**Background**

A builder of outdoor exhibits needs a giant animatronic wasp, sold to parks and zoos as a "giant bee". It stands in one place beside a path, moves to a programme, and draws visitors close. Children will touch it and climb on it. It is a middle-priced product, made to order at about 20 a year.

**Goals**

- Read as a wasp from every side, at least 2 m from face to tail, with six splayed legs and two long wings.
- Beat the wings 20 to 30 times a minute through at least 30°.
- Turn the head at least 12° and nod it at least 8° each way. Open the mandibles at least 15°, move the antennae at least 8° each way, and lift the abdomen at least 14°.
- Hold its pose when power fails, and stay still until it is reset.
- Let park staff reach fuses and control board without cutting anything.

**Constraints**

- Plot 3.2 m wide and 3.4 m long, height 2.1 m, movement included.
- Mass up to 110 kg. Legs and wings come off from outside with hand tools for shipping.
- Outdoors in rain and sun. Wings stay on in gusts up to 20 m/s (135 N on each wing) and come off before a storm.
- Bears a child of 400 N on a knee, a 200 N kick at a toe, and a 200 N hand on head or abdomen.
- No gap at a moving joint may admit fingers.
- The site provides M10 ground anchors. A separate control box provides 24 V DC, 25 A at most, and RS-485 commands, through one 11 mm cable with a 12-pole WS28 plug.
- The maker has a general fabrication shop for metal, plastics, rubber, composites, textiles, electronics and painting, with outside suppliers for casting, forging, machining, printing and cutting.

## Design

## What wind and children ask

A 20 m/s gust has a pressure of 0.5 × 1.225 × 20² = 245 Pa. I estimate 540 N m of roll at the foot of the figure, still to be tested. With a mass of 85 kg and a base 640 mm wide, weight resists only 85 × 9.81 × 0.32 = 267 N m, so the base must be anchored.

A child on the front knee gives 400 N × 0.612 m = 245 N m at the hip. These two cases size the steel.

## Standing, moving and covering it

| Choice | Taken | Alternative | Why it loses |
|---|---|---|---|
| Support | two 38 × 2 posts on a tube base | one such post | 540 N m / 1.93 cm³ = 280 MPa, over 235; with a factor of 1.5 on wind 420, over S355's 355 too |
| | | standing on its legs | legs must come off, and each toe would need levelling |
| Movement | geared motor, crank and rod | air cylinders | the site gives only 24 V |
| | | electric linear actuators | they reverse at every stroke, and control must set the travel |
| Wings | one motor, a crank at each end | two motors | they need synchronising, and side wind no longer cancels |
| Skin | moulded soft foam under silicone | hard composite shell | hard edges where children climb |
| | | carved foam | skilled hours on every figure |

The posts stand 420 mm apart. The rear one may see 370 N m, an estimate: 370 / 1.93 = 192 MPa. The factor of 1.5 on wind makes that 288, over S235's 235, so the posts are S355. The rails under the posts have walls of 2.5 and 3 mm. The side rails have 1.2 mm and the rear rail 1 mm, since they carry no post. Against 2.5 mm walls, the side rails save about 4.5 kg.

## Wings that survive the gust

The spar is a 20 × 3 tube in S355. At the floor of its socket's slit, 135 N × 0.87 m = 117 N m, and 117 / 0.597 cm³ = 196 MPa. My estimates for the whole wing are 225 MPa in the spar and 310 in the rim, against 355. With a 2 mm wall the spar would reach 290, and 435 with the factor of 1.5 on wind. A 16 × 2 tube would reach 117 / 0.275 = 425 MPa and yield.

The spar sits 104 mm deep in its socket. A cross pin in a slit sets the wing's roll, and an outside clamp closes the mouth. The 20 mm wing shaft takes about 79 N m of bending and 104 N m of twist, together about 150 MPa.

## Legs that unbolt

Each leg is a bent 32 × 1.5 tube in S355 with a 20 × 1.5 foot tube. The child gives 245 / 1.047 cm³ = 234 MPa. The kick gives at most 200 N × 0.537 m / 0.375 cm³ = 286 MPa where the foot tube starts. Two M10 screws, reached from below, clamp the leg's flange to the body. At 45 N m they hold about 45 kN; the child asks 245 / 0.024 = 10.2 kN.

## Six crank drives

Crank and lever lengths fix each range, so no control fault can drive a joint past it. Torque is at the joint in mid-stroke.

| Axis | Needs, N m | Rated crank torque × leverage | Range | Strokes/min |
|---|---|---|---|---|
| Wings, both | 49 (estimate) | 17.2 × 90/30 = 52 | 39° | 25 |
| Head turn | 10 (estimate) | 12 × 96/25 = 46 | ±15° | 10 |
| Head nod | 9 kg × 9.81 × 0.31 m = 27 | 12 × 80/14 = 69 | ±10° | 10 |
| Abdomen | 11 kg × 9.81 × 0.56 m = 60 | 12 × 94/14 = 81 | 17° | 10 |
| Mandibles, both | 4 (estimate) | 3.2 × 58/10 = 19 | 20° | 20 |
| Antennae | 2 (estimate) | 3.2 × 58/10 = 19 | 9° one way, 11° the other | 20 |

Worm stages should hold the pose without brakes. Wings and abdomen turn in bought 20 mm pillow blocks, the neck in two flange units, the nod in two 6001 bearings. Mandibles and antennae turn in bronze bushes.

## Pieces, materials and processes

| Pieces | Material | Process and what it asks |
|---|---|---|
| Rails, posts, spine, outriggers | S235 tube; posts S355 | sawn, welded; straight pieces |
| Brackets, bridge, bulkhead, plates | S235, 5 to 12 mm; bridge S355 | laser cut; flat outlines, small holes tapped in a jig |
| Ribs, rings, stringers | S235 rod, 5 and 6 mm; the abdomen's stringers S355, 8 mm | bent; one radius per piece |
| Leg cores, wing rims | S355 tube | bent |
| Hip and leg flanges | S355, 10 and 8 mm | laser cut |
| Spars, wing sockets | S355 tube | sawn, drilled |
| Main shafts | S355 bar | turned or faced |
| Cranks, rockers | C45; rockers quenched and tempered | laser cut, reamed, zinc plated; rockers from 20 mm plate, milled to 12 outside the boss |
| Spacers, nod pin, antenna holders | C45 | turned |
| Body, head and limb skins | foam, silicone coat | moulded; bodies split into shells, limbs moulded on their cores |
| Joint folds | EPDM on stretch cloth | pressed; creases that strip from the mould |
| Eyes | PA12 | powder sintered; no tool for 40 a year |
| Wing membranes | 1 mm polycarbonate | cut from sheet |

Motors, bearing units, rod ends, switches and zips are bought.

## One cable in

The cable climbs the rear post, tied twice, to a board under the spine. The board gives each motor a fuse and a current-limited bridge. All drives together draw 5.5 + 3 × 1.5 + 2 × 0.9 = 12 A, and 24 A with all at their limits. Leads to the head hang in a loop at the neck. A microswitch at each drive marks its parked position. After a stop nothing moves until the control box's sequencer is reset.

## Building and opening it

1. Weld and paint the base; weld the body frame and bolt it to the posts.
2. Fit the wing, neck and abdomen drives and run them, then weld on the thorax cage and paint the frame.
3. Fit the board, head and skins, and bond the folds.
4. Screw on the legs, clamp in the wings, close the hatches.

The belly hatch faces the board and fuses; two flank hatches give access to the body's linkages. All three have lockable zips.

## Check against the brief

- **Length of the animal:** met, 2.26 m from face to tail, where 2 is asked. Six splayed legs and two 1.5 m wings are drawn; views from every side must show that it reads as a wasp.
- **Plot and height:** met; 2.75 m wide, about 3.0 m long at the ends of travel, 1.82 m high (3.2, 3.4 and 2.1 allowed).
- **Mass:** still open. The estimate is 85 kg; a fuller sum of the parts gives about 97 kg, and stronger gearboxes will add to it, at a guess 9 kg, and the front legs' thicker tubes 1 kg, which leaves little of the 110. Weigh the first one.
- **Ranges and speeds:** ranges met, as tabled (asked, in that order: 30°, 12°, 8°, 14°, 15°, 8°). The wings' speed isn't shown: 52 N m passes an estimated 49 by only 6%. A 90:1 gearbox would give 58, at 22 beats a minute.
- **Gust:** missed in the wings' rims and gearbox, and still to be tested. EN 1990 puts a factor of 1.5 on wind. The rims would begin to yield near 21 m/s, and need a steel that yields above 310 × 1.5 = 465 MPa once welded. The spars reach 225 × 1.5 = 338 MPa of 355, the rear post 288. The wing bridge is S355 as well, since it may reach 220 × 1.5 = 330 MPa; that and the spars' 338 rest on estimates, so strain must be measured in both. One wing's 104 N m would put about 350 MPa on the flank of the keyway in a 12 mm rocker, near the yield of C45. A boss makes the rocker 20 mm thick there, and 19 mm of the key bear: 350 × 12 / 19 = 221 MPa. With the factor, and the beating wing's own 25 N m, that is 221 × (1.5 × 104 + 25) / 104 = 385, against about 430 for C45 quenched and tempered. With the lee wing half sheltered, 52 / 3 = 17 N m reaches a gearbox rated for 18; full shelter would double that. The beating wings' own 49 N m comes on top of the gust, so their gearbox must bear (49 + 1.5 × 104) / 3 = 68 N m.
- **Child and kick:** the kick is met in the leg tubes, 286 MPa of 355. The child is missed in the front legs: with the factor of 1.5 on the child too, 234 × 1.5 = 351 MPa of 355, and the leg's own steel adds 10 N m, or 10 MPa. Their tubes and sockets need 2 mm walls: (1.5 × 245 + 10) / 1.33 cm³ = 284 MPa. What the hip's tight bend adds as it flattens must be worked out. A kick counts as an accident and takes no factor. Flanges and welds are to be tested.
- **Hand on head or abdomen:** missed against the gearboxes' rating of 12 N m, at the ends of the abdomen's stringers and in the head's ribs. A hand 0.42 m behind the waist adds 85 N m to the abdomen's own 60, which gives about 22 N m at the crank, and more nearer the tail. On the head, 56 + 27 N m gives about 15, and more toward the face. For a hand at the far ends, the gearboxes must bear (60 + 1.5 × 200 × 1.2) × 14 / 94 = 63 N m at the abdomen and (27 + 1.5 × 200 × 0.47) × 14 / 80 = 29 at the nod and, for a push from the side, (10 + 1.5 × 200 × 0.47) × 25 / 96 = 39 at the head turn, and will be bulkier. The abdomen's 8 mm stringers bear the hand at one point between rings, even if the foam spreads nothing: 200 N × 0.233 m / 4 = 11.7 N m, and 11.7 / 0.0503 cm³ = 232 MPa, or 348 of 355 with a factor of 1.5. A 5 mm rod would reach 950 and bend. Past the last ring the stringers' free ends stand out up to 100 mm, and a hand at the tip would bend them: 200 N × 0.1 m / 0.0503 cm³ = 398 MPa. Cut back to 50 mm, they reach 199, or 298 with the factor. The head's ribs are still 5 mm rod in S235. Even if its bends held firm, the 130 mm front of the face rib would reach 200 N × 0.13 m / 8 / 0.0123 cm³ = 264 MPa, over 235. They need 8 mm rod in S355 too: as a frame 308 mm high and 126 mm deep, the face rib then takes about 9 N m, and 9 / 0.0503 = 179 MPa, or 268 with the factor.
- **Anchors:** met, with two 11 mm holes in each side rail. At most 540 × 1.5 / 0.62 m = 1.3 kN pulls on one anchor, which the site must confirm.
- **Supply:** met, 24 A at most, of 25. The plug carries it on four 10 A poles each way, 6 A apiece, and RS-485 on three more.
- **Pose without power:** to be tested, above all on the head's 20:1 worms. The wait for a reset depends on control software still to be written.
- **Rain and fingers:** missed at the mandibles, which have no fold: fully open, they uncover about 15 mm of the slots for their rods. Each needs an EPDM fold, for which the narrow gap at the cheek may have to grow. Folds close the other joints; to be tested.
- **Sun:** silicone and EPDM stand it; the membranes need UV-protected polycarbonate, which the model doesn't name. The motors' heat inside the foam is still to be worked out.
- **Legs and wings off from outside:** met, with hexagon keys.
- **Fuses and board:** met, through the 152 × 344 mm belly hatch under the 90 × 170 mm board. I accept that changing a motor means cutting and patching skin, and that the bonded eyes must be cut free to reach the head's drives.
- **Cost:** not costed; moulds, parts and hours must be priced for 20 a year before release.

Two more trade-offs: the front and middle toes hang about 80 mm above the ground, and the two stings come down to about 25 mm from it, so feet must be kept from under the tail. A pressure-sensitive edge under tail and stings must stop the abdomen and raise it again; the force left on a foot has to be tested.

The model that follows doesn't yet have the stronger gearboxes, the rims' new steel, the mandibles' folds, the edge under tail and stings, the stringers' shorter ends, the front legs' thicker tubes or the head's thicker ribs. Next:

1. Choose the gearboxes and find room for them, and draw and test the folds and the edge; they hold up release.
2. Choose the rims' steel and test a welded sample; this holds it up too.
3. Draw the stringers' shorter ends, the front legs' thicker tubes and the head's thicker ribs; so do these.

design.py (build123d, millimetres) builds the pieces and their assembly, and ends with product, the parts list, where each made piece names the folder of its shop programs. Its other words: bodies: what moves as one, the first standing still; joins: how the copies of a body hold; joints: a tree, each at 0 in the pose drawn; loops: pins that close a linkage; couples: gears, screws, belts and cables; followers: pushed along until they touch; cables: drawn only; order: each copy with the way it comes from, and how far; show: about six seconds of the product at work; slings: cloth or cord fast to two bodies; yearly: how many are made in a year; spec: the ratings, loads, sizes and flows of such a product; drives: what moves each axis. Part 1 of 3:

FILE: design.py
"""Giant animatronic wasp: a welded steel frame on two posts, six crank drives, and a skin of soft foam under silicone.

x is the wasp's left, the head points to -y, and y = 0 is the front face of the base.
"""

from collections import defaultdict, namedtuple
from functools import cache
from math import acos, atan2, cos, degrees, hypot, radians, sin, sqrt, tan

from build123d import *


X, Y, Z = Vector(1, 0, 0), Vector(0, 1, 0), Vector(0, 0, 1)
UP = (Align.CENTER, Align.CENTER, Align.MIN)
DOWN = (Align.CENTER, Align.CENTER, Align.MAX)
SIDES = (1, -1)  # left, right
FAR = 3000


def polar(radius, angle):
    return Vector(radius * cos(radians(angle)), radius * sin(radians(angle)))


def bearing_of(v):
    return degrees(atan2(v.Y, v.X))


def frame(origin, x=X, z=Z):
    return Plane(origin, x_dir=x, z_dir=z).location


# ---------------------------------------------------------------- sizes: the outside

BASE_W, BASE_L = 640, 1300
RAIL_W, RAIL_H = 40, 60
END_TUBE, CROSS_TUBE = (2.5, 5), (3, 6)  # wall and corner radius of the rails on whose top walls the posts stand
SIDE_TUBE, REAR_TUBE = (1.2, 3), (1, 3)  # and of those that carry no post
POST_D, POST_WALL = 38, 2
POST_Y = (20, 440)
ANCHOR, ANCHORS_APART = 10, 1100  # a hole for an M10 ground anchor near each end of a side rail

# Thorax rows: y, half width, belly, back, height of the widest line, fullness above and below it (2 is an ellipse).
THORAX_Z = 755
THORAX_FRONT = [
    (-66, 56, 700, 845, 778, 2, 2), (-58, 114, 632, 893, 770, 2, 2.1), (-40, 166, 580, 931, 762, 2, 2.3), (-5, 203, 542, 961, 755, 2, 2.5),
    (50, 231, 514, 988, 755, 2, 2.7), (130, 249, 498, 1006, 755, 2, 2.9), (200, 251, 496, 1008, 755, 2, 3), (258, 240, 499, 996, 755, 2, 3),
]
THORAX_REAR = [
    THORAX_FRONT[-1], (315, 245, 497, 999, 755, 2, 3), (440, 226, 505, 979, 755, 2, 3), (520, 195, 540, 950, 757, 2, 2.7),
    (575, 155, 592, 918, 763, 2, 2.3), (608, 108, 648, 884, 772, 2, 2.1), (622, 52, 700, 840, 780, 2, 2),
]
THORAX_ROOM = [
    (-47, 92, 634, 862, 760, 2, 2.4), (-30, 138, 604, 894, 756, 2, 2.4), (-5, 168, 578, 923, 755, 2, 2.5), (50, 197, 549, 952, 755, 2, 2.7),
    (130, 211, 532, 966, 755, 2, 3), (200, 213, 529, 968, 755, 2, 3.1), (320, 213, 529, 968, 755, 2, 3.1), (440, 194, 536, 949, 755, 2, 3.2),
    (520, 164, 572, 919, 755, 2, 2.7), (565, 130, 618, 890, 760, 2, 2.3), (598, 70, 676, 850, 765, 2, 2.2),
]
FLANK_AT, FLANK_SIZE, FLANK_R = (172, 100, 668), (160, 220, 160), 48  # the plate over the foreleg's root
NECK = Vector(0, 20, 795)  # where the turn and nod axes cross
NECK_R, NECK_FACES, NECK_HOLE, NAPE_HOLE = 110, (-130, -68), 78, 52  # y of the faces of nape and thorax
WAIST = Vector(0, 570, 800)
WAIST_R, WAIST_FACES, WAIST_ROOM, WAIST_HOLE, TAIL_HOLE = 84, (636, 688), 80, 56, 30
# Slack folds of rubberised stretch cloth close the skin at each joint: outside radius, depth, length and number of their creases
FOLDS = {"neck": (NECK_R - 2, 18, NECK_FACES[1] - NECK_FACES[0], 3), "waist": (72, 14, WAIST_FACES[1] - WAIST_FACES[0], 3), "antenna": (24, 8, 22, 2)}
FOLD_WALL = 1.5
# Zipped hatches: the plane that each is cut from, its width and length. The flanks' lie between two ribs and two stringers
HATCHES = {"belly": (Plane((0, 230, 440)), 152, 344), "flank": (Plane((260, 380, 819), x_dir=-Z, z_dir=-X), 124, 128)}
HATCH_R, ZIP_W, ZIP_DEPTH = 40, 4, (1, 13)
# A wing's fold lies on a flat seat: y, height over the wing's shaft, lean outward and forward. Its ovals are half sizes
WING_SEAT, WING_HOLE, WING_CUFF = (139, 80, 32, 5), (75, 58), (20, 30)
WING_FOLD_RIM, WING_FOLD_RISE, WING_FOLD_DEPTH, WING_FOLD_T, WING_CUFF_T, WING_CREASES = 10, 19, 13, 3, 8, 3
BACK_SKIN = (Plane((0, 140, 1060), x_dir=X, z_dir=-Z), 190, 112)  # let in between the wings' sockets, which the halves pass
CABLE_D, DRAIN_D, TIES_Z, TIE = 11, 8, (230, 420), (4.8, 1.3)

# Head rows, as for the thorax.
HEAD_SPLIT = -285
SKULL = [
    (-424, 30, 740, 815, 785, 2, 2), (-414, 92, 665, 872, 795, 2.1, 1.9), (-390, 142, 608, 920, 808, 2.2, 1.8), (-345, 184, 570, 965, 820, 2.3, 1.8),
    (HEAD_SPLIT, 203, 557, 991, 825, 2.3, 1.8), (-225, 193, 577, 983, 822, 2.3, 1.8), (-175, 158, 622, 950, 812, 2.2, 1.9), (-142, 105, 685, 900, 800, 2, 2), (-132, 50, 745, 845, 795, 2, 2),
]
SKULL_ROOM = [
    (-394, 50, 715, 845, 790, 2, 2), (-378, 108, 645, 890, 805, 2.2, 1.9), (-340, 154, 602, 932, 818, 2.2, 1.9), (HEAD_SPLIT, 173, 588, 961, 825, 2.2, 1.9),
    (-230, 164, 606, 953, 822, 2.2, 1.9), (-188, 132, 650, 922, 812, 2.1, 2), (-168, 80, 715, 875, 800, 2, 2),
]
FACE_PLATE = [
    (-452, 18, 668, 712, 685, 2, 2), (-445, 58, 620, 770, 678, 1.9, 2.1), (-428, 92, 586, 812, 670, 1.9, 2.2), (-400, 116, 566, 836, 665, 1.9, 2.3),
    (-365, 126, 558, 842, 665, 1.9, 2.3), (-330, 112, 572, 830, 668, 1.9, 2.2), (-305, 60, 625, 780, 690, 2, 2),
]
BROW_RIDGES = [(0, -406, 880, 19, 60, 0), (27, -405, 878, 17, 56, 17), (-27, -405, 878, 17, 56, -17)]  # x, y, z, half width, half length, splay
BROW_LEAN = 24
FACE_CREASES, CREASE_SIZE, CREASE_LEAN = [(0, -443, 782), (26, -440, 782), (-26, -440, 782)], (6, 48), 17  # x, y, z; half width and half length
EYE_AT, EYE_OUT, EYE_UP = Vector(143, -327, 826), 33, 8  # middle of its rim; it looks so many degrees forward of +x, and up
EYE_HALF_W, EYE_HALF_H, EYE_DOME = 100, 124, 76
EYE_WALL, EYE_SEAT, EYE_FLANGE = 2.5, 30, 24

# Mandible rows, from its pivot: z, inner and outer edge, half thickness.
JAW_PIVOT = Vector(75, -311, 655)
JAW_ROWS = [(-52, 0, 72, 30), (-90, -26, 73, 41), (-128, -46, 70, 44), (-168, -46, 59, 41), (-212, -45, 33, 31), (-252, -47, 0, 18), (-282, -46, -32, 6)]
JAW_TEETH, TOOTH_D, TOOTH_L = ((-30, -196), (-33, -228)), 26, 25
CHEEK_BALL = 78
CHEEK_ROOM, JAW_GAP, JAW_SLOT = 48, 4, (-8, 35)

# Antenna: a straight root and two arcs in one plane.
FEELER_PIVOT = Vector(74, -350, 856)
FEELER_RISE, FEELER_ROLL = 44, 15
FEELER_PATH = [(115, -31, 380), (20, -24, 880)]  # feed, bend, radius
FEELER_BOSS = (70, 76, 52)  # the mound that it grows out of: length from the pivot, and diameters
FEELER_ROOT = FEELER_BOSS[0] + FOLDS["antenna"][2]
FEELER_ROWS = [(FEELER_ROOT, 25), (135, 22), (300, 18), (530, 15), (677, 12), (707, 8)]  # distance along it, radius
FEELER_SEGMENTS, FEELER_NOTCH = 14, 1
FEELER_SLOT = (38, 14)

# Abdomen: round sections on an arc that droops from the waist; rows are degrees along the arc, and radius.
TAIL_START, TAIL_ARC_R, TAIL_WALL = 650, 1250, 20
TAIL_ROWS = [(0, 68), (1.6, 74), (3.2, 124), (7, 186), (14, 236), (22, 254), (31, 243), (40, 210), (49, 162), (56, 116), (61, 78), (63, 44)]
TAIL_ROOM = (3.6, 59)  # where it is hollow
TAIL_SEAMS, TAIL_STEP = (14, 24, 33, 42, 50, 56), 7  # each plate overlaps the next
STING_X, STING_AT, STING_D, STING_L = 40, 60.5, 40, 140

# Legs: y of the socket, swing from +x toward the tail, then reach and height of hip, knee, shin end, heel and toe.
SOCKET_X = 135
LEGS = {
    "fore": (200, -47, [(0, 430), (612, 868), (838, 367), (997, 134), (1255, 102)]),
    "mid": (320, 3, [(0, 410), (417, 810), (826, 348), (1012, 155), (1215, 98)]),
    "hind": (440, 42, [(0, 400), (540, 904), (990, 320), (1128, 92), (1312, 22)]),
}
HIP_R, COXA_TOP, HIP_HOLE = 56, 556, (82, 32)  # the hips, and the belly's holes round a hip and round its screws
# Leg sections: share of the length, half depth, half width.
THIGH = [(0, 33, 33), (0.2, 33, 33), (0.35, 45, 38), (0.53, 61, 46), (0.69, 63, 47), (0.84, 53, 43), (0.945, 41, 38), (0.982, 29, 28), (1, 8, 8)]
SHIN = [(0, 30, 30), (0.2, 37, 34), (0.5, 45, 41), (0.78, 55, 49), (0.92, 54, 48), (0.98, 42, 38), (1, 27, 27)]
SHANK = [(0, 22, 22), (0.18, 28, 26), (0.48, 39, 33), (0.74, 45, 37), (0.91, 37, 32), (1, 19, 19)]
KNEE_CAP, ANKLE_R = 40, 24
TOE_BEADS, TOE_NECKS, TOE_TIP = (24, 22, 20), (19, 17, 16, 12), 30
SPUR_D, SPUR_L, SPUR_SPLAY = 30, 110, 48
CLAW_D, CLAW_L, CLAW_SPLAY = 20, 68, 42
TIP_D = 6

# Wing: swept back, raised, and rolled about its spar.
WING_SWEEP, WING_RISE, WING_ROLL = 54, 39.5, 35
SPAR_L = 1060
WING_OUTLINE = [(0, 52, 560), (0, 132, 155), (0, 20.5, 3440)]  # from the spar's end: feed, bend, radius
WING_HEEL = 20  # where the trailing edge, drawn on, would meet the spar
# Veins: points along and across the spar. An end stops at the rim, the spar or the vein that it meets.
VEINS = {
    "main": [(200, 215), (400, 160), (620, 150), (1060, 200), (1330, 190), (1520, 150)],
    "fore": [(560, 160), (680, 128), (860, 125), (980, 90), (1100, -20)],
    "outer": [(1050, 190), (1150, 290), (1230, 520)],
    "inner": [(610, 140), (720, 240), (780, 440)],
    "root": [(150, 190), (165, 60), (240, 0)],
}


# ---------------------------------------------------------------- sizes: the wings' frames, and the inside

THIN, PLATE, LIGHT, HEAVY = 5, 6, 8, 12  # plate thicknesses
LEAD_IN = 0.5  # chamfer at the mouth of a seat
TUBE, TUBE_WALL, TUBE_R = 40, 2, 3
SPINE_Y, SPINE_LOW = (-40, 530), 652
SPINE_TOP = SPINE_LOW + TUBE
POST_PLATE, POST_BOLTS, POST_VENT = (100, 90), (72, 62), 28
POST_TOP = SPINE_LOW - 2 * THIN
UPRIGHT_Y = 205
OUTRIGGER_BEVEL = 20
CORE_D, CORE_WALL, CORE_PILOT, CORE_SHORT = 32, 1.5, 4, 70
FLANGE_T, FLANGE_HUB, FLANGE_EAR, LEG_SCREW, LEG_SCREWS_APART = 10, 24, 11.5, 10, 84
CORE_TOP = COXA_TOP + LIGHT + CORE_PILOT  # the core's end centres the leg in the hip flange
SOCKET_D, SOCKET_WALL, SOCKET_Z = CORE_D, CORE_WALL, (COXA_TOP + LIGHT + FLANGE_T / 2, SPINE_TOP + 4)
SOCKET_HOLE = SOCKET_D + 0.2
FOOT_D, FOOT_WALL, FOOT_R = 20, 1.5, 40
HOOP_D, STRINGER_D, STRINGER_R, SEAM_GAP, FOAM_NIP = 6, 5, 15, 0.05, 1
TAIL_STRINGER_D = 8  # bears a hand's 200 N between two of the abdomen's rings
RIB_R = {"fore": 206, "mid": 206, "hind": 187}
NOSE_RING_Y, NOSE_RING_R, STRINGER_END = -5, 165, (515, 163)
STRINGER_ANGLES = (-88, -55, 0, 55, 88)
CHANNELS = {"feeler": (-1, -58), "jaw": (-1, -16), "turn": (-1, 26), "nod": (1, -58), "wing": (1, -16), "tail": (1, 26)}  # side of the park board, place along it
INLET_X = 12
TRAY_Y, BOARD_W, BOARD_L, BOARD_T, BOARD_SCREWS, STANDOFF_L = 260, 90, 170, 2.4, (80, 160), 8  # thick, as fuses are pushed into it

# Ball bearing units with a UC204 insert: UCP204 pillow block and UCFL204 flange unit.
SHAFT_D, SHAFT_PLAY = 20, 0.02
UC_RING, UC_BACK, UC_FRONT, UC_GRUB = 29, 12.7, 18.3, 13.8
UCP_HEIGHT, UCP_BOLTS, UCP_L, UCP_W, UCP_FOOT = 33.3, 95, 127, 38, 14
UCFL_HEIGHT, UCFL_BOLTS, UCFL_W, UCFL_FOOT, UCFL_BOSS = 15, 90, 60, 11, 25.5

# Neck
SHELF_TOP = SPINE_TOP + HEAVY
BRIDGE_TOP, BRIDGE_Y, BRIDGE_W = 862, (185, 358), 290
SHELF_WINDOW, TONGUE_WINDOW, TONGUE_WINDOW_Y = (32, 64, 8), (32, 128, 10), 111  # lightening: width, length and corner radius
NECK_SHAFT_Z, NECK_HUB_D, NECK_HUB_TOP, NECK_FLATS = (707, 897), 30, 850, 26
NECK_HUB_LOW = SHELF_TOP + UCFL_HEIGHT + UC_FRONT
DECK_TOP, TURN_LEVER, NOD_LEVER = 831, 96, 80
WEB_L, WEB_H, NECK_ARM_WALL, NECK_ARM_R = 82, 46, 3, 4  # a web behind the neck shaft and a cross tube carry the nod motor
NECK_FLAT_L, FORK_W, CHEEK_R, CHEEK_HOLE = 24, 72, 22, 24
NOD_PIN_D, NOD_BEARING_D, NOD_BEARING_W, SPACER_D, NOD_RING_D = 12, 28, 8, 17, 17.1  # bearing 6001-2RS
NOD_SEAT, NOD_FLOAT = NOD_BEARING_D + 0.02, 0.15  # H7; the outer rings float by as much as the fork's width may be out
NOD_PIN_GRIP = FORK_W + 2 * HEAVY
NOD_PIN_HEAD, NOD_PIN_SLOT, NOD_THREAD, NOD_THREAD_L, NOD_WASHER_L = 6, (2, 2.5), 10, 18, 5
NOD_SPACER_L = NOD_PIN_GRIP / 2 - NOD_BEARING_W - NECK_FLATS / 2
STEM, STEM_BLOCK, STEM_BLOCK_AT, STEM_SCREWS = 30, (25, 50), 55, 30
STEM_SCREW, STEM_SCREW_DEPTH = 8, 22

# Wings
WING_AXIS = Vector(80, 0, BRIDGE_TOP + UCP_HEIGHT)
WING_BLOCKS_Y, WING_SHAFT_Y, ROCKER, ROCKER_HUB, WING_SWING = (236, 335), 62, 90, 21, 20
ROCKER_BOSS = 8  # makes the rocker thicker at its key, for a gust; its C45 must be quenched and tempered
WING_BRACKET_FOOT, WING_BRACKET_EAR, WING_BRACKET_HEAD = 88, 74, (-84, 56)  # width of its foot; x of the switch's ear, and of the ends of its head
WING_SOCKET_D, WING_SOCKET_BORE, WING_SOCKET = 25, 20.2, (-150, 44)  # tube 25 x 2.5, drilled out; along the spar, to outside the skin
SOCKET_SLIT, CLAMP_AT = (5.2, 34), 37  # a clamp draws the slit mouth on to the spar
CLAMP_D, CLAMP_W, CLAMP_LUG, CLAMP_GAP, CLAMP_SCREW, CLAMP_SCREW_AT = 33, 12, (24, 23), 3, 6, 17
SPAR_END, WING_PIN_D = -60, 5
WING_PIN_AT = WING_SOCKET[1] - SOCKET_SLIT[1] + WING_PIN_D / 2  # the spar's cross pin stands on the slit's floor, and sets the wing's roll
VEIN_D, VEIN_R, MEMBRANE_T = 3, 120, 1
SPAR_D, SPAR_WALL, RIM_D, RIM_WALL = 20, 3, 10, 1.5  # for a gust of 20 m/s
MEMBRANE_Z = -SPAR_D / 2  # the membrane lies on one face of the wing's frame, flush with spar and rim, and the veins lie on it
RIM_BESIDE = sqrt(SPAR_D * RIM_D) + 0.1  # between the axes of spar and rim, in the membrane's plane
RIM_LAP, HEEL_LAP, RIM_HEEL_R = 60, 100, 22  # both ends lie along the spar, and the welds close them
SPAR_WAY = polar(cos(radians(WING_RISE)), WING_SWEEP) + Z * sin(radians(WING_RISE))
ARM_NORMAL = SPAR_WAY.cross(Y).normalized()  # square to the shaft and to the spar
WING_AFT = polar(1, WING_SWEEP + 90)
CHORD_WAY = WING_AFT.cross(SPAR_WAY) * cos(radians(WING_ROLL)) + WING_AFT * sin(radians(WING_ROLL))
ARM_ROOM = 67  # hollowed out of the foam round the arm
ARM_Y, ARM_REACH = 69, 130  # where the spar passes the shaft, and how far from there it leaves the thorax
WING_ROOT = WING_AXIS + Y * ARM_Y + ARM_NORMAL * (SHAFT_D / 2 + HEAVY + WING_SOCKET_D / 2) + SPAR_WAY * ARM_REACH

# Abdomen
BULKHEAD_BACK = WAIST.Y - UCP_HEIGHT
TAIL_BLOCKS_X, TAIL_SHAFT_L, TAIL_LEVER, TAIL_SWING = 45, 132, 100, 8
BOOM, BOOM_END = 25, 53
SPOKE_UP = (BOOM + STRINGER_D) / 2
TAIL_RINGS = (7, 16, 25, 34, 43, 51)  # degrees along the arc

# Head
HEAD_PLATE_Y = -262  # its back
HEAD_HOOP = [(112, 672), (166, 790), (158, 884), (84, 950)]  # x and z of its bends
FACE_RIB = [(-267, 936), (-335, 936), (-389, 850), (-393, 720), (-362, 628), (-267, 628)]  # y and z of its bends
NAPE_RIB = [(-262, 944), (-216, 944), (-176, 885), (-176, 810)]
HEAD_RIB_R = 30
PIVOT_D, PIVOT_PLAY, BUSH_D, BUSH_L, BUSH_RIM, BUSH_FLANGE, PRESS, END_PLAY = 10, 0.1, 14, 8, 20, 2, 0.06, 0.4
BOSS_D, BOSS_L, BOSS_PROUD = 22, 26, 2
JAW_LEVER, JAW_SWING, JAW_ARM, JAW_COLLAR = 58, 10, 32, 16
FEELER_ROD, JAW_ROD, JAW_CORE = 8, 10, [(0, -12), (0, -150), (-28, -245)]
FEELER_WAY = Z * sin(radians(FEELER_RISE)) - Y * cos(radians(FEELER_RISE))
FEELER_LEVER, FEELER_CHEEK_X, HOLDER_D, HOLDER_L, HOLDER_BORE, PIN_D, PIN_AT = 58, 45, 22, 36, 14, 3, 6
HOLDER_X = FEELER_CHEEK_X + THIN + BUSH_FLANGE + END_PLAY
HOLDER_ROD, HOLDER_SCREW = FEELER_PIVOT.X - HOLDER_X, 5
FEELER_SHAFT_HALF = HOLDER_X + HOLDER_BORE - 2
STEM_L = NECK.Y - STEM_BLOCK_AT - STEM_BLOCK[0] / 2 - HEAD_PLATE_Y
JAW_PIN = polar(JAW_LEVER, 180 - JAW_SWING)
JAW_LEVER_BACK = JAW_PIVOT.Y + JAW_ROD / 2 + LIGHT
BOSS_FRONT = HEAD_PLATE_Y - THIN - BOSS_PROUD
JAW_SHOULDER = BOSS_FRONT - BUSH_FLANGE - JAW_LEVER_BACK
JAW_GROOVE = JAW_SHOULDER + BOSS_L + 2 * BUSH_FLANGE + END_PLAY
CLIP_D, CLIP_T, CLIP_RIM, CLIP_GROOVE = 8, 1, 16, 1.05  # DIN 6799

# Worm gear motors. The shaft points to +z from the mounting face, the motor lies along +x. ratio is that of both stages, teeth that of the
# self-locking worm stage, and bears the gearbox's own rating in N m. The gear stage in the motor's front end is not drawn
Motor = namedtuple("Motor", "box thick offset worm can_d can_l shaft key screw pitch crank_t hub pin watts amps rpm ratio teeth bears grams")
MOTORS = {
    "Wing motor": Motor(80, 64, 30, 16, 63, 120, 14, 5, 6, 56, HEAVY, 18, 8, 100, 5.5, 2000, 80, 40, 18, 2900),
    "Neck motor": Motor(72, 48, 24, 14, 56, 80, 12, 4, 5, 50, HEAVY, 16, 8, 40, 2.2, 1500, 150, 50, 12, 1400),
    "Tail motor": Motor(72, 48, 24, 14, 56, 105, 12, 4, 5, 50, HEAVY, 16, 8, 60, 3.3, 1500, 150, 50, 12, 1700),
    "Head motor": Motor(42, 32, 9, 5, 31, 66, 8, 0, 4, 28, LIGHT, 10, 5, 15, 0.9, 2000, 100, 20, 3.2, 360),
}
VOLTS, SUPPLY_AMPS = 24, 25
WORM_GIVES, PEAK = 0.45, 2  # the gearbox's efficiency; the torque at which the park board limits the current, over rated
CRANK_GAP, HUB_SCREW = 4, 4
KEY_W, KEY_L, KEYSEAT = 6, 25, 3.5  # key DIN 6885 A 6 x 6 x 25
CRANK_Z = THIN + CRANK_GAP
FEELER_LEVER_X = FEELER_CHEEK_X - CRANK_GAP - LIGHT / 2
KEYWAY = {4: 1.8, 5: 2.3, 6: 2.8}  # DIN 6885: depth in the hub, by the key's width
RodEnd = namedtuple("RodEnd", "eye width ball ball_w reach shank collar collar_l thread nose")
ROD_ENDS = {8: RodEnd(24, 9, 16, 12, 36, 13, 16, 5, 16, 11), 5: RodEnd(18, 6, 11, 8, 27, 9, 11, 4, 11, 7)}  # ISO 12240-4, series K
SWITCH, SWITCH_HOLES, ROLLER_D, SWITCH_PRESS, SWITCH_STEM = (16, 28, 10.3), (10.3, 22.2), 8, 1.6, 11  # V3 microswitch
ROLLER_Z = 7
PLUG_D, PLUG_L = 38, 80

# Fasteners, by thread
HEX_AF = {3: 5.5, 5: 8, 6: 10, 8: 13, 10: 16}
HEX_HEAD = {5: 3.5, 8: 5.3, 10: 6.4}
NUT_H, LOCK_NUT_H, THIN_NUT_H = {8: 6.8, 10: 8.4}, {8: 9.2, 10: 11.4}, {5: 2.5, 8: 4}
BUTTON = {3: (5.7, 1.65, 2), 4: (7.6, 2.2, 2.5), 5: (9.5, 2.75, 3), 6: (10.5, 3.3, 4)}
WASHER = {5: (5.3, 10, 1), 8: (8.4, 16, 1.6), 10: (10.5, 20, 2)}
WEDGE_WASHER = (10.7, 21, 2.5)
CLEAR = {3: 3.4, 4: 4.5, 5: 5.5, 6: 6.6, 8: 9, 10: 11}
PITCH = {3: 0.5, 4: 0.7, 5: 0.8, 6: 1, 8: 1.25, 10: 1.5}
LINK_SPACER_D, LINK_SPACER_L = 9, ROD_ENDS[5].ball_w + 2 * WASHER[5][2]
ROD_SPACER_D, ROD_SPACER_HOLE, ROD_SPACER_L = 14, 8.2, 6  # lifts a rod's collar and nut 4 clear of the crank that it passes over


class Drive:
    """A gear motor on its bracket, with a crank and a home switch. Angles count from the motor's axis."""

    def __init__(self, motor, at, shaft, can, throw, angle, switch):
        self.kind, self.motor, self.plane = motor, MOTORS[motor], Plane(at, x_dir=can, z_dir=shaft)
        self.throw, self.angle, self.switch = throw, angle, switch
        self.end = ROD_ENDS[self.motor.pin]
        self.washer = WASHER[self.motor.pin][2]
        self.face = CRANK_Z + self.motor.crank_t
        self.switch_at = throw + self.end.nose - SWITCH_PRESS + SWITCH_STEM + SWITCH[0] / 2
        gives = 9.55 * self.motor.watts / self.motor.rpm * self.motor.ratio * WORM_GIVES
        self.rated = min(gives, self.motor.bears)  # N m at the crank
        self.amps = self.motor.amps * self.rated / gives

    def flat(self, point):
        p = self.plane.to_local_coords(Vector(point))
        return p.X, p.Y

    def point(self, radius, angle, z=0):
        return self.plane.from_local_coords(polar(radius, angle) + Z * z)

    def motor_screws(self):
        return [polar(self.motor.pitch / sqrt(2), 45 + 90 * k) for k in range(4)]

    def switch_screws(self):
        return [polar(self.switch_at + side * SWITCH_HOLES[0] / 2, self.switch) + polar(side * SWITCH_HOLES[1] / 2, self.switch + 90) for side in SIDES]


# Each lever's pin as drawn, on the lever's face; each crank stands at the middle or at an end of its stroke.
NOD_PIN = NECK + Vector(FORK_W / 2 + HEAVY, 0, -NOD_LEVER)
TURN_PIN = Vector(-TURN_LEVER, NECK.Y, DECK_TOP)
TAIL_PIN = WAIST + Vector(BOOM / 2, -TAIL_LEVER * sin(radians(TAIL_SWING)), -TAIL_LEVER * cos(radians(TAIL_SWING)))
BIG_STACK = CRANK_Z + HEAVY + ROD_ENDS[8].ball_w + 2 * WASHER[8][2]  # from a motor's face to a lever beyond the rod
DRIVES = {
    "wing": Drive("Wing motor", (0, 302, 748), -Y, X, 30, -90, 0),
    "turn": Drive("Neck motor", (-TURN_LEVER, 145, DECK_TOP - CRANK_Z - HEAVY), Z, Y, 25, 96, -90),
    "nod": Drive("Neck motor", (NOD_PIN.X + BIG_STACK, 140, 748), -X, -Y, 14, -102, 90),
    "tail": Drive("Tail motor", (TAIL_PIN.X - BIG_STACK, 455, 738), X, Z, 14, 70, 0),
    "jaw": Drive("Head motor", (0, HEAD_PLATE_Y, 725), -Y, X, 10, 90, 0),
    "feeler": Drive("Head motor", (FEELER_CHEEK_X + THIN, -298, 786), -X, -Z, 10, -96, 90),
}

# ---------------------------------------------------------------- ways of drawing

def sided(v, side):
    """A point or direction of the left side (1) on the right (-1)."""
    return Vector(side * v.X, v.Y, v.Z)


def both_sides(shape):
    return [shape, shape.mirror(Plane.YZ)]


def blend(keys, rows, key):
    """The row at key, on curves that pass through the given rows and never overshoot them."""
    rates = [[(v - u) / (kb - ka) for u, v in zip(a, b)] for a, b, ka, kb in zip(rows, rows[1:], keys, keys[1:])]
    slopes = [rates[0], *([2 * p * q / (p + q) if p * q > 0 else 0 for p, q in zip(a, b)] for a, b in zip(rates, rates[1:])), rates[-1]]
    k = max(i for i in range(len(rates)) if i == 0 or keys[i] <= key)
    h = keys[k + 1] - keys[k]
    t = (key - keys[k]) / h
    return [(1 + 2 * t) * (1 - t) ** 2 * a + t * (1 - t) ** 2 * h * p + t * t * (3 - 2 * t) * b + t * t * (t - 1) * h * q for a, b, p, q in zip(rows[k], rows[k + 1], slopes[k], slopes[k + 1])]


def read_off(rows, key):
    return blend([r[0] for r in rows], rows, key)[1]


def even(rows, count):
    """Rows at even steps along the surface: a loft through uneven sections bulges."""
    run = [0]
    for a, b in zip(rows, rows[1:]):
        run.append(run[-1] + hypot(b[0] - a[0], max(abs(v - u) for u, v in zip(a[1:4], b[1:4]))))
    return [blend(run, rows, run[-1] * k / (count - 1)) for k in range(count)]


def closed_curve(points):
    return Wire([Edge.make_spline(points, periodic=True, parameters=list(range(len(points) + 1)))])


def oval(plane, half_x, half_y):
    return closed_curve([plane.from_local_coords((half_x * way.X, half_y * way.Y)) for way in (polar(1, 30 * k) for k in range(12))])


def trunk(rows, count=16, seam=180):
    """A smooth solid along y through rows as the thorax has them."""
    sections = []
    for y, half, low, high, mid, above, below in even(rows, count):
        points = []
        for k in range(24):
            way = polar(1, seam + 15 * k)
            depth, n = (high - mid, above) if way.Y > 0 else (mid - low, below)
            r = (abs(way.X) ** n + abs(way.Y) ** n) ** (-1 / n)
            points.append(Vector(half * r * way.X, y, mid + depth * r * way.Y))
        sections.append(closed_curve(points))
    return Solid.make_loft(sections)


def peg(start, way, length, d, tip=None):
    """A cylinder, or a cone that ends in the diameter tip."""
    plane = Plane(start, z_dir=way)
    return Solid.make_cone(d / 2, tip / 2, length, plane) if tip else Solid.make_cylinder(d / 2, length, plane)


def ball(centre, radius, pole=Y, seam=-X):
    return Solid.make_sphere(radius).moved(frame(centre, seam, pole))


def spindle(half_w, half_l):
    """An arc turned about its chord, along z."""
    with BuildPart() as part:
        with BuildSketch(Plane.YZ):
            with BuildLine():
                ThreePointArc((2, -half_l), (half_w, 0), (2, half_l))
                Polyline((2, -half_l), (0, -half_l), (0, half_l), (2, half_l))
            make_face()
        revolve(axis=Axis.Z)
    return part.part


def thorn(root, way, length, d):
    """A spur, claw or sting: a cone that swells a little."""
    with BuildPart() as part:
        with BuildSketch(Plane.XZ):
            with BuildLine():
                Spline((d / 2, 0), (0.4 * d, 0.4 * length), (0.28 * d, 0.7 * length), (TIP_D / 2, length))
                Polyline((d / 2, 0), (0, 0), (0, length), (TIP_D / 2, length))
            make_face()
        revolve(axis=Axis.Z)
    return part.part.moved(Plane(root, z_dir=way).location)


def half_space(plane):
    return Solid.make_box(2 * FAR, 2 * FAR, FAR, Plane(plane.from_local_coords((-FAR, -FAR, 0)), plane.x_dir, plane.z_dir))


def turtle(steps, start=(0, 0), heading=0):
    """A path in the XY plane from steps of feed, bend (+ to the left) and radius."""
    edges, at = [], Vector(start)
    for feed, bend, radius in steps:
        if feed:
            edges.append(Edge.make_line(at, at := at + polar(feed, heading)))
        if bend:
            chord = polar(2 * radius * sin(radians(abs(bend) / 2)), heading + bend / 2)
            edges.append(Edge.make_tangent_arc(at, polar(1, heading), at := at + chord))
            heading += bend
    return Wire(edges)


def rounded_path(points, radius):
    """Straights between points, with one bend radius."""
    points, edges = [Vector(p) for p in points], []
    at = points[0]
    for a, b, c in zip(points, points[1:], points[2:]):
        into, out = (b - a).normalized(), (c - b).normalized()
        back = radius * tan(radians(into.get_angle(out) / 2))
        edges += [Edge.make_line(at, b - into * back), Edge.make_tangent_arc(b - into * back, into, at := b + out * back)]
    return Wire([*edges, Edge.make_line(at, points[-1])])


def rod(path, d, wall=0, across=None):
    """Rod or tube along a path."""
    with BuildPart() as part:
        with BuildSketch(Plane(path @ 0, x_dir=across, z_dir=path % 0)) as section:
            Circle(d / 2)
            if wall:
                Circle(d / 2 - wall, mode=Mode.SUBTRACT)
        sweep(section.sketch, path)
    return part.part


# ---------------------------------------------------------------- the outer forms, of which the skins are cut


def wing_seat(swing=0, rise=0):
    """The seat of the left wing's fold, or a plane above it that has swung up with the wing."""
    y, height, outward, forward = WING_SEAT
    return Plane(Pos(WING_AXIS + Y * y) * Rot(0, outward - swing, 0) * Pos(0, 0, height + rise) * Rot(forward, 0, 0))


@cache
def thorax_form():
    mound = Solid.make_loft([oval(wing_seat().offset(z), *(half + WING_FOLD_RIM + more for half in WING_HOLE)) for z, more in ((-24, 34), (1, -0.5))], ruled=True)
    with BuildPart() as form:
        add(trunk(THORAX_FRONT, 16))
        add(trunk(THORAX_REAR, 16))
        add(peg(NECK, -Y, NECK.Y - NECK_FACES[1], 2 * NECK_R))
        add(peg(WAIST, Y, WAIST_FACES[0] - WAIST.Y, 2 * WAIST_R))
        add(both_sides(mound))  # under the wings' folds
        with BuildPart(mode=Mode.PRIVATE) as flank:
            Box(*FLANK_SIZE)
            fillet(flank.edges(), FLANK_R)
        add(flank.part.moved(Pos(FLANK_AT)))
    return form.part


@cache
def thorax_room():
    return trunk(THORAX_ROOM, 24).fuse(ball(WAIST, WAIST_ROOM), *(peg(sided(WING_AXIS, side) + Y * WING_SHAFT_Y, Y, 64, 2 * ARM_ROOM) for side in SIDES))


@cache
def head_form():
    ridges = [spindle(half_w, half_l).moved(Pos(x, y, z) * Rot(-BROW_LEAN, splay, 0)) for x, y, z, half_w, half_l, splay in BROW_RIDGES]
    creases = [spindle(*CREASE_SIZE).moved(Pos(at) * Rot(-CREASE_LEAN, 0, 180)) for at in FACE_CREASES]
    with BuildPart() as form:
        add(trunk(SKULL, 18, seam=270))
        add(trunk(FACE_PLATE, 12, seam=270))
        add([ball(sided(JAW_PIVOT, side), CHEEK_BALL, Y, Z) for side in SIDES])
        add(ridges)
        add(peg((0, NECK_FACES[0], NECK.Z), -Y, 50, 2 * NECK_R, 2 * NECK_R + 20))
        add([peg(sided(FEELER_PIVOT, side), FEELER_WAY, FEELER_BOSS[0], *FEELER_BOSS[1:]) for side in SIDES])
        add(creases, mode=Mode.SUBTRACT)
    return form.part


@cache
def head_room():
    return trunk(SKULL_ROOM, 14, seam=90).fuse(*(peg(sided(JAW_PIVOT, side) - Y * 25, Y, 60, 2 * CHEEK_ROOM) for side in SIDES))


def eye_plane(side):
    out = sided(polar(cos(radians(EYE_UP)), -EYE_OUT) + Z * sin(radians(EYE_UP)), side)
    return Plane(sided(EYE_AT, side), x_dir=Z.cross(out), z_dir=out)


def eye_form(inset=0):
    """Half an ellipsoid, lofted from its rim to its crown."""
    sections = []
    for rise in (0, 12, 24, 36, 48, 60, 72, 81, 87):
        share, z = polar(1, rise).X, (EYE_DOME - inset) * polar(1, rise).Y
        sections.append(oval(Plane.XY.offset(z), (EYE_HALF_W - inset) * share, (EYE_HALF_H - inset) * share))
    return Solid.make_loft(sections)


@cache
def jaw_form():
    sections = [oval(Plane(((inner + outer) / 2, 0, z), Y, Z), half, (outer - inner) / 2) for z, inner, outer, half in even(JAW_ROWS, 12)]
    with BuildPart() as form:
        add(Solid.make_loft(sections))
        add([peg((x, 0, z), (-1, 0, -0.4), TOOTH_L, TOOTH_D, TIP_D) for x, z in JAW_TEETH])
        Cylinder(CHEEK_BALL + JAW_GAP, 200, rotation=(90, 0, 0), mode=Mode.SUBTRACT)
    return form.part


@cache
def feeler_form():
    """It narrows a little between its segments."""
    path, sections, count = turtle(FEELER_PATH), [], 3 * FEELER_SEGMENTS
    for k in range(count + 1):
        along = FEELER_ROOT + (FEELER_ROWS[-1][0] - FEELER_ROOT) * k / count
        at, radius = along / path.length, read_off(FEELER_ROWS, along) - FEELER_NOTCH * (k % 3 == 0 and 0 < k < count)
        sections.append(Wire.make_circle(radius, Plane(path @ at, x_dir=Z, z_dir=path % at)))
    return Solid.make_loft(sections)


def tail_plane(angle):
    """Square to the abdomen's middle line, so many degrees along its arc; its y axis points to the back."""
    a = radians(angle)
    return Plane((0, TAIL_START + TAIL_ARC_R * sin(a), WAIST.Z - TAIL_ARC_R * (1 - cos(a))), x_dir=-X, z_dir=(0, cos(a), -sin(a)))


def tail_loft(start, end, count, radius):
    angles = [start + (end - start) * k / (count - 1) for k in range(count)]
    return Solid.make_loft([Wire.make_circle(radius(a), tail_plane(a)) for a in angles])


@cache
def tail_form():
    ends = [TAIL_ROWS[0][0], *TAIL_SEAMS, TAIL_ROWS[-1][0]]
    with BuildPart() as form:
        for a, b in zip(ends, ends[1:]):
            tuck = TAIL_STEP if a else 0
            add(tail_loft(a, b, 8 if a else 19, lambda t: read_off(TAIL_ROWS, t) - tuck * ((b - t) / (b - a)) ** 2))
        add(thorn(tail_plane(STING_AT).origin + X * STING_X, -Z, STING_L, STING_D))
        split(bisect_by=Plane.ZX.offset(WAIST_FACES[1]))
    return form.part


@cache
def tail_room():
    return tail_loft(*TAIL_ROOM, 20, tail_room_radius)


def tail_room_radius(angle):
    slope = (read_off(TAIL_ROWS, angle + 0.5) - read_off(TAIL_ROWS, angle - 0.5)) / radians(TAIL_ARC_R)
    return read_off(TAIL_ROWS, angle) - TAIL_WALL * hypot(1, slope)


def leg_points(leg):
    """Hip, knee, shin end, heel and toe in the leg's own plane."""
    return [Vector(p) for p in LEGS[leg][2]]


def limb(path, rows, count):
    """One section of a leg: oval slices along a path. Rows: share of its length, half depth, half width."""
    sections = []
    for along, deep, wide in even([(share * path.length, deep, wide) for share, deep, wide in rows], count):
        at = min(along / path.length, 1)
        sections.append(oval(Plane(path @ at, x_dir=Z, z_dir=path % at), wide, deep))
    return Solid.make_loft(sections)


def toe_form(length):
    """Beads along x, closed by the middle claw."""
    step = length / len(TOE_BEADS)
    with BuildPart() as toe:
        with BuildSketch(Plane.XZ):
            with BuildLine():
                for k, (neck, bead) in enumerate(zip(TOE_NECKS, TOE_BEADS)):
                    Spline((k * step, neck), ((k + 0.25) * step, bead - 1), ((k + 0.7) * step, bead), ((k + 1) * step, TOE_NECKS[k + 1]))
                Polyline((0, TOE_NECKS[0]), (0, 0), (length + TOE_TIP, 0), (length + TOE_TIP, TIP_D / 2), (length, TOE_NECKS[-1]))
            make_face()
        revolve(axis=Axis.X)
    return toe.part


@cache
def leg_form(leg):
    hip, knee, shin_end, heel, toe = leg_points(leg)
    shin, shank, foot = ((b - a).normalized() for a, b in ((knee, shin_end), (shin_end, heel), (heel, toe)))
    parts = [
        limb(rounded_path([(0, COXA_TOP), hip, knee + (knee - hip).normalized() * KNEE_CAP], HIP_R), THIGH, 36),
        limb(Edge.make_line(knee, shin_end + shin * 8), SHIN, 20),
        limb(Edge.make_line(shin_end - shank * 22, heel), SHANK, 14),
        ball(heel, ANKLE_R, Z, -Y),
        toe_form((toe - heel).length).moved(frame(heel, foot)),
    ]
    thorns = [(knee + shin * 40, shin, SPUR_D, SPUR_L, SPUR_SPLAY), (shin_end + shank * 12, shank, SPUR_D, SPUR_L, SPUR_SPLAY), (toe - foot * 26, foot, CLAW_D, CLAW_L, CLAW_SPLAY)]
    for root, way, d, length, splay in thorns:
        parts += [thorn(root + Z * side * d / 3.5, way * cos(radians(splay)) + Z * side * sin(radians(splay)), length, d) for side in (1, -1)]
    with BuildPart() as form:
        for part in parts:
            add(part)
    return form.part


def leg_place(leg, side):
    y, swing, _ = LEGS[leg]
    out = sided(polar(1, swing), side)
    return frame((side * SOCKET_X, y, 0), out, out.cross(Z))


def hip_place(leg, side, z):
    """Level, with x along the leg."""
    plane = Plane(leg_place(leg, side))
    return frame(plane.origin + Z * z, plane.x_dir)


def feeler_place(side):
    return frame(sided(FEELER_PIVOT, side), FEELER_WAY, -X) * Rot(side * FEELER_ROLL, 0, 0)


def wing_place(side):
    """x runs out along the spar, y across to the trailing edge."""
    return frame(sided(WING_ROOT, side), sided(SPAR_WAY, side), sided(SPAR_WAY, side).cross(sided(CHORD_WAY, side)))


# ---------------------------------------------------------------- base and body frame


def square_tube(w, h, wall, r, start, end):
    """Along x; w lies along y."""
    with BuildPart() as tube:
        with BuildSketch(Plane.YZ.offset(start)):
            RectangleRounded(w, h, r)
            RectangleRounded(w - 2 * wall, h - 2 * wall, max(r - wall, 0.5), mode=Mode.SUBTRACT)
        extrude(amount=end - start)
    return tube.part


def round_tube(d, wall, start, end):
    """Along z."""
    with BuildPart() as tube:
        with BuildSketch(Plane.XY.offset(start)):
            Circle(d / 2)
            Circle(d / 2 - wall, mode=Mode.SUBTRACT)
        extrude(amount=end - start)
    return tube.part


def mitred_rail(length, wall, r):
    """Its outer side lies toward +y."""
    middle = (length - RAIL_W) / 2
    with BuildPart() as rail:
        add(square_tube(RAIL_W, RAIL_H, wall, r, -length / 2 - 1, length / 2 + 1))
        for side in SIDES:
            split(bisect_by=Plane((side * middle, 0, 0), z_dir=(-side, 1, 0)))
    return rail.part


def anchor_holes():
    return [Vector(end * ANCHORS_APART / 2, 0) for end in SIDES]


def make_side_rail():
    with BuildPart() as rail:
        add(mitred_rail(BASE_L, *SIDE_TUBE))
        bore(anchor_holes(), CLEAR[ANCHOR])
    return rail.part


def make_end_rail():
    return mitred_rail(BASE_W, *END_TUBE)


def make_rear_rail():
    return mitred_rail(BASE_W, *REAR_TUBE)


def make_cross_rail():
    return square_tube(RAIL_W, RAIL_H, *CROSS_TUBE, RAIL_W - BASE_W / 2, BASE_W / 2 - RAIL_W)


def make_post():
    return round_tube(POST_D, POST_WALL, 0, POST_TOP - RAIL_H)


def bore(points, d):
    """Holes through the plate that is being built."""
    with Locations(*points):
        Cylinder(d / 2, 200, mode=Mode.SUBTRACT)


def lead_in(at, way, d):
    """Chamfers the mouth of a hole in the piece that is being built."""
    add(peg(at, way, LEAD_IN, d + 2 * LEAD_IN, d), mode=Mode.SUBTRACT)


def seat(at, d):
    """A reamed hole through the plate that is being built, with its lead-in below."""
    bore([at], d)
    lead_in(Vector(at), Z, d)


def outline(points, radius):
    """A polygon with round corners."""
    with BuildSketch() as sketch:
        with BuildLine():
            FilletPolyline(*points, radius=radius, close=True)
        make_face()
    return sketch.sketch


def lever_outline(hub, *arms):
    """A hub at the origin, with tapering arms: (end, radius there)."""
    with BuildSketch() as sketch:
        for end, nose in arms:
            way, lean = bearing_of(end), degrees(acos((hub - nose) / end.length))
            with BuildLine():
                a, b = polar(hub, way + lean), polar(hub, way - lean)
                c, d = end + polar(nose, way + lean), end + polar(nose, way - lean)
                ThreePointArc(a, polar(-hub, way), b)
                Line(b, d)
                ThreePointArc(d, end + polar(nose, way), c)
                Line(c, a)
            make_face()
    return sketch.sketch


def make_post_plate():
    with BuildPart() as plate:
        with BuildSketch():
            RectangleRounded(*POST_PLATE, 14)
            with GridLocations(*POST_BOLTS, 2, 2):
                Circle(CLEAR[10] / 2, mode=Mode.SUBTRACT)
            Circle(POST_VENT / 2, mode=Mode.SUBTRACT)
        extrude(amount=THIN)
    return plate.part


def make_spine():
    return square_tube(TUBE, TUBE, TUBE_WALL, TUBE_R, SPINE_Y[0], BULKHEAD_BACK - PLATE)


def make_upright():
    return square_tube(TUBE, TUBE, TUBE_WALL, TUBE_R, 0, BRIDGE_TOP - PLATE - SPINE_TOP)


def outrigger_end(leg):
    return RIB_R[leg] - 4


def outrigger(leg):
    with BuildPart() as tube:
        add(square_tube(TUBE, TUBE, TUBE_WALL, TUBE_R, TUBE / 2, outrigger_end(leg) + TUBE))
        split(bisect_by=Plane((outrigger_end(leg), 0, 0), z_dir=(-1, 0, tan(radians(OUTRIGGER_BEVEL)))))
        bore([(SOCKET_X, 0)], SOCKET_HOLE)
    return tube.part


def make_outrigger():
    return outrigger("fore")


def make_hind_outrigger():
    return outrigger("hind")


def make_leg_socket():
    return round_tube(SOCKET_D, SOCKET_WALL, 0, SOCKET_Z[1] - SOCKET_Z[0])


def leg_screws():
    """Across the leg, which points to +x."""
    return [Y * side * LEG_SCREWS_APART / 2 for side in SIDES]


def oval_flange(thickness, screw_hole):
    with BuildPart() as plate:
        extrude(lever_outline(FLANGE_HUB, *((at, FLANGE_EAR) for at in leg_screws())), thickness, dir=Z)
        bore([(0, 0)], CORE_D + 0.4)
        bore(leg_screws(), screw_hole)
    return plate.part


def make_hip_flange():
    return oval_flange(FLANGE_T, LEG_SCREW)


def make_leg_flange():
    return oval_flange(LIGHT, CLEAR[LEG_SCREW])


def make_neck_shelf():
    with BuildPart() as plate:
        with BuildSketch():
            RectangleRounded(50, 120, 8)
            RectangleRounded(*SHELF_WINDOW, mode=Mode.SUBTRACT)
        extrude(amount=HEAVY)
        bore([(0, side * UCFL_BOLTS / 2) for side in SIDES], 10)
    return plate.part


def make_wing_bridge():
    """Carries the wings' four pillow blocks; its tongue holds the neck's upper bearing."""
    half, (front, back), ear = BRIDGE_W / 2, BRIDGE_Y, UCFL_BOLTS / 2 + 15
    left = [(half, back), (half, front + 30), (30, front), (26, NECK.Y + 45), (ear, NECK.Y + 20), (ear, NECK.Y - 20), (12, NECK.Y - 20), (12, NECK.Y + 14)]
    rod_y = DRIVES["wing"].plane.origin.Y - THIN - 1
    with BuildPart() as plate:
        extrude(outline(left + [(-x, y) for x, y in reversed(left)], 8), PLATE, dir=Z)
        window = [(15, rod_y - 70), (15, rod_y - 39), (115, rod_y - 39), (115, rod_y)]
        extrude(outline(window + [(-x, y) for x, y in reversed(window)], 5), PLATE, dir=Z, mode=Mode.SUBTRACT)
        with BuildSketch():
            with Locations((0, TONGUE_WINDOW_Y)):
                RectangleRounded(*TONGUE_WINDOW)
        extrude(amount=PLATE, mode=Mode.SUBTRACT)
        bore([(side * WING_AXIS.X, y) for side in SIDES for y in WING_BLOCKS_Y], 28)  # lightening
        bore([(side * WING_AXIS.X + end * UCP_BOLTS / 2, y) for side in SIDES for end in SIDES for y in WING_BLOCKS_Y], CLEAR[10])
        bore([(side * UCFL_BOLTS / 2, NECK.Y) for side in SIDES], CLEAR[10])
    return plate.part


def motor_seat(drive):
    """The holes of a gear motor and its home switch, in the bracket that is being built."""
    bore([(0, 0)], 2 * drive.motor.shaft + 0.4)
    bore(drive.motor_screws(), CLEAR[drive.motor.screw])
    bore(drive.switch_screws(), 3)


def bracket(drive, corners):
    """A plate in the motor's frame, from corners in the product's."""
    with BuildPart() as plate:
        extrude(outline([drive.flat(p) for p in corners], 3), THIN, dir=Z)
        motor_seat(drive)
    return plate.part


def make_wing_bracket():
    """Carries the wing motor and props the bridge; its head reaches out to the right wing's rear pillow block."""
    top, foot, ear, (right, left) = BRIDGE_TOP - PLATE, WING_BRACKET_FOOT / 2, WING_BRACKET_EAR, WING_BRACKET_HEAD
    corners = (-foot, SPINE_TOP), (foot, SPINE_TOP), (ear, 735), (ear, 765), (left, top), (right, top), (-foot, 770)
    return bracket(DRIVES["wing"], [(x, 0, z) for x, z in corners])


def make_turn_bracket():
    left, side, back = -TURN_LEVER - 38, -TUBE / 2, UPRIGHT_Y + TUBE / 2
    return bracket(DRIVES["turn"], [(x, y, 0) for x, y in ((left, 107), (-55, 107), (side - 6, 128), (side - 6, back - TUBE - 12), (side, back - TUBE), (side, back), (left, back - TUBE))])


def make_nod_bracket():
    top = DECK_TOP - THIN
    return bracket(DRIVES["nod"], [(0, y, z) for y, z in ((104, 712), (176, 712), (176, 790), (150, top), (66, top), (66, 790), (104, 770))])


def make_tail_bracket():
    back = BULKHEAD_BACK - PLATE
    return bracket(DRIVES["tail"], [(0, y, z) for y, z in ((417, SPINE_TOP), (back, SPINE_TOP), (back, 820), (417, 800))])

def make_bulkhead():
    """Closes the spine, and carries the abdomen's pillow blocks. Its origin lies level with their axis."""
    half, low, top = TAIL_BLOCKS_X + UCP_W / 2, SPINE_LOW - WAIST.Z - 4, UCP_L / 2
    with BuildPart() as plate:
        extrude(outline([(half, top), (-half, top), (-half, -top), (-30, low), (30, low), (half, -top)], 10), PLATE, dir=Z)
        with BuildSketch():
            with Locations((-4, SPINE_TOP + 22 - WAIST.Z)):
                RectangleRounded(36, 38, 6)  # for the push rod
        extrude(amount=PLATE, mode=Mode.SUBTRACT)
        bore([(side * TAIL_BLOCKS_X, end * UCP_BOLTS / 2) for side in SIDES for end in SIDES], CLEAR[10])
        bore([(k * TAIL_BLOCKS_X, 0) for k in (-1, 0, 1)], 26)  # lightening
    return plate.part


def board_screws():
    return [Vector(side * BOARD_SCREWS[0] / 2, end * BOARD_SCREWS[1] / 2) for side in SIDES for end in SIDES]


def make_board_tray():
    with BuildPart() as plate:
        with BuildSketch():
            RectangleRounded(BOARD_W + 4, BOARD_L + 4, 6)
            RectangleRounded(BOARD_W - 24, BOARD_L - 28, 6, mode=Mode.SUBTRACT)
        extrude(amount=THIN)
        bore(board_screws(), 3)
    return plate.part


def make_park_board():
    with BuildPart() as board:
        Box(BOARD_L, BOARD_W, BOARD_T, align=UP)
        bore([(p.Y, p.X) for p in board_screws()], 3.2)
    return board.part


# ---------------------------------------------------------------- cages, of bent rod


def rib_path(leg):
    radius, foot = RIB_R[leg], THORAX_Z - SPINE_TOP
    return turtle([(foot, 180, radius), (foot, 0, 0)], (radius, -foot), 90)


def make_thorax_rib():
    return rod(rib_path("fore"), HOOP_D)


def make_hind_rib():
    return rod(rib_path("hind"), HOOP_D)


def ring(radius):
    with BuildPart() as hoop:
        Torus(radius, HOOP_D / 2)
    return hoop.part


def make_nose_ring():
    return ring(NOSE_RING_R)


def stringer_path(start, hoops, end, gap=SEAM_GAP, d=STRINGER_D):
    """Lies on the outside of hoops, each given by a point of its rod, its direction there and the way out."""
    points = [start, *(at for at, _, _ in hoops), end]
    for _ in range(4):
        for k, (at, along, out) in enumerate(hoops, 1):
            into, on = (points[k] - points[k - 1]).normalized(), (points[k + 1] - points[k]).normalized()
            normal = along.cross(into + on).normalized()
            sag = STRINGER_R * (1 / cos(radians(into.get_angle(on) / 2)) - 1)
            points[k] = at + normal * ((HOOP_D + d) / 2 + gap) * (1 if normal.dot(out) > 0 else -1) + (into - on).normalized() * sag
    return rounded_path(points, STRINGER_R)


def thorax_stringer_path():
    """In the XY plane: x is the distance from the thorax's axis."""
    nose, shoulder = Vector(NOSE_RING_R, NOSE_RING_Y), Vector(199, 62)
    over_ribs = stringer_path(shoulder, [(Vector(RIB_R[leg], LEGS[leg][0]), Z, X) for leg in LEGS], Vector(STRINGER_END[1], STRINGER_END[0]))
    corners = [a.position_at(1) + a.tangent_at(1) * STRINGER_R * tan(b.length / STRINGER_R / 2) for a, b in zip(over_ribs.edges()[::2], over_ribs.edges()[1::2])]
    return rounded_path([nose + (shoulder - nose).normalized() * (HOOP_D / 2 + SEAM_GAP), shoulder, *corners, over_ribs @ 1], STRINGER_R)


def make_thorax_stringer():
    return rod(thorax_stringer_path(), STRINGER_D)


def tail_ring_radius(k):
    return round(tail_room_radius(TAIL_RINGS[k]) + FOAM_NIP - TAIL_STRINGER_D - HOOP_D / 2)


def make_tail_ring(k):
    return ring(tail_ring_radius(k))


def spoke_length(k):
    """A spoke laps its ring at both ends."""
    return round(2 * sqrt(tail_ring_radius(k) ** 2 - SPOKE_UP**2)) + 3


def make_tail_spoke(k):
    with BuildPart() as spoke:
        Cylinder(STRINGER_D / 2, spoke_length(k))
    return spoke.part


def tail_stringer_path(clock):
    """clock: 90 along the back, -90 along the belly, 180 on the left flank. Its origin is the waist."""
    hoops = []
    for k, angle in enumerate(TAIL_RINGS):
        plane = tail_plane(angle)
        out = plane.from_local_coords(polar(1, clock)) - plane.origin
        hoops.append((plane.origin + out * tail_ring_radius(k) - WAIST, out.cross(plane.z_dir), out))
    ends = [tail_plane(a).from_local_coords(polar(tail_room_radius(a) - TAIL_STRINGER_D / 2 - 1.5, clock)) - WAIST for a in (TAIL_RINGS[0] - 1.5, TAIL_RINGS[-1] + 4)]
    return stringer_path(ends[0], hoops, ends[1], gap=0, d=TAIL_STRINGER_D)  # clamped hard on to the rings for welding


def make_tail_stringer(clock):
    return rod(tail_stringer_path(clock), TAIL_STRINGER_D)


def head_hoop_path():
    half = [(x, z - NECK.Z) for x, z in HEAD_HOOP]
    return rounded_path(half + [(-x, z) for x, z in reversed(half)], 2 * HEAD_RIB_R)


def make_head_hoop():
    return rod(head_hoop_path(), HOOP_D)


def head_rib_path(points):
    return rounded_path([(y - HEAD_PLATE_Y, z - NECK.Z) for y, z in points], HEAD_RIB_R)


def make_face_rib():
    return rod(head_rib_path(FACE_RIB), STRINGER_D)


def make_nape_rib():
    return rod(head_rib_path(NAPE_RIB), STRINGER_D)


# ---------------------------------------------------------------- cranks and levers


def keyway(shaft, key):
    """Toward -x, in the hub that is being built."""
    Box(shaft / 2 + KEYWAY[key], key, 100, align=(Align.MAX, Align.CENTER, Align.CENTER), mode=Mode.SUBTRACT)


def crank(drive):
    """Its nose, round the pin, is also the cam of the home switch."""
    motor = drive.motor
    with BuildPart() as part:
        extrude(lever_outline(motor.hub, (X * drive.throw, drive.end.nose)), motor.crank_t, dir=Z)
        seat((0, 0), motor.shaft)
        bore([(drive.throw, 0)], motor.pin)
        if motor.key:
            keyway(motor.shaft, motor.key)
        add(peg(Z * motor.crank_t / 2, -X, motor.hub + 1, HUB_SCREW), mode=Mode.SUBTRACT)
    return part.part


def make_wing_crank():
    return crank(DRIVES["wing"])


def make_turn_crank():
    return crank(DRIVES["turn"])


def make_short_crank():
    return crank(DRIVES["nod"])


def make_head_crank():
    return crank(DRIVES["jaw"])


def make_wing_rocker():
    with BuildPart() as part:
        extrude(lever_outline(ROCKER_HUB, (X * ROCKER, 12)), HEAVY, dir=Z)
        Cylinder(ROCKER_HUB - 1, HEAVY + ROCKER_BOSS, align=UP)
        lead_in(Z * (HEAVY + ROCKER_BOSS), -Z, SHAFT_D)
        seat((0, 0), SHAFT_D)
        bore([(ROCKER, 0)], 8)
        keyway(SHAFT_D, KEY_W)
        add(peg(Z * HEAVY / 2, -X, ROCKER_HUB + 1, HUB_SCREW), mode=Mode.SUBTRACT)
    return part.part


def turned(profile):
    """Turned about z, from points (diameter, z)."""
    with BuildPart() as part:
        with BuildSketch(Plane.XZ):
            with BuildLine():
                Polyline([(d / 2, z) for d, z in profile], close=True)
            make_face()
        revolve(axis=Axis.Z)
    return part.part


def plain_shaft(d, length, chamfer=1):
    return [(0, 0), (d - 2 * chamfer, 0), (d, chamfer), (d, length - chamfer), (d - 2 * chamfer, length), (0, length)]


def sleeve(d, hole, length, chamfer=0.3):
    return [(hole + 2 * chamfer, 0), *plain_shaft(d, length, chamfer)[1:-1], (hole + 2 * chamfer, length), (hole, length - chamfer), (hole, chamfer)]


def rod_spacer_profile():
    return sleeve(ROD_SPACER_D, ROD_SPACER_HOLE, ROD_SPACER_L)


def make_rod_spacer():
    return turned(rod_spacer_profile())


def rocker_y(side):
    """The middle of a wing's rocker: the left one lies over the front crank, the right one over the rear."""
    drive = DRIVES["wing"]
    return drive.plane.origin.Y + (-CRANK_Z - HEAVY / 2 if side > 0 else drive.motor.thick + CRANK_GAP + HEAVY / 2)
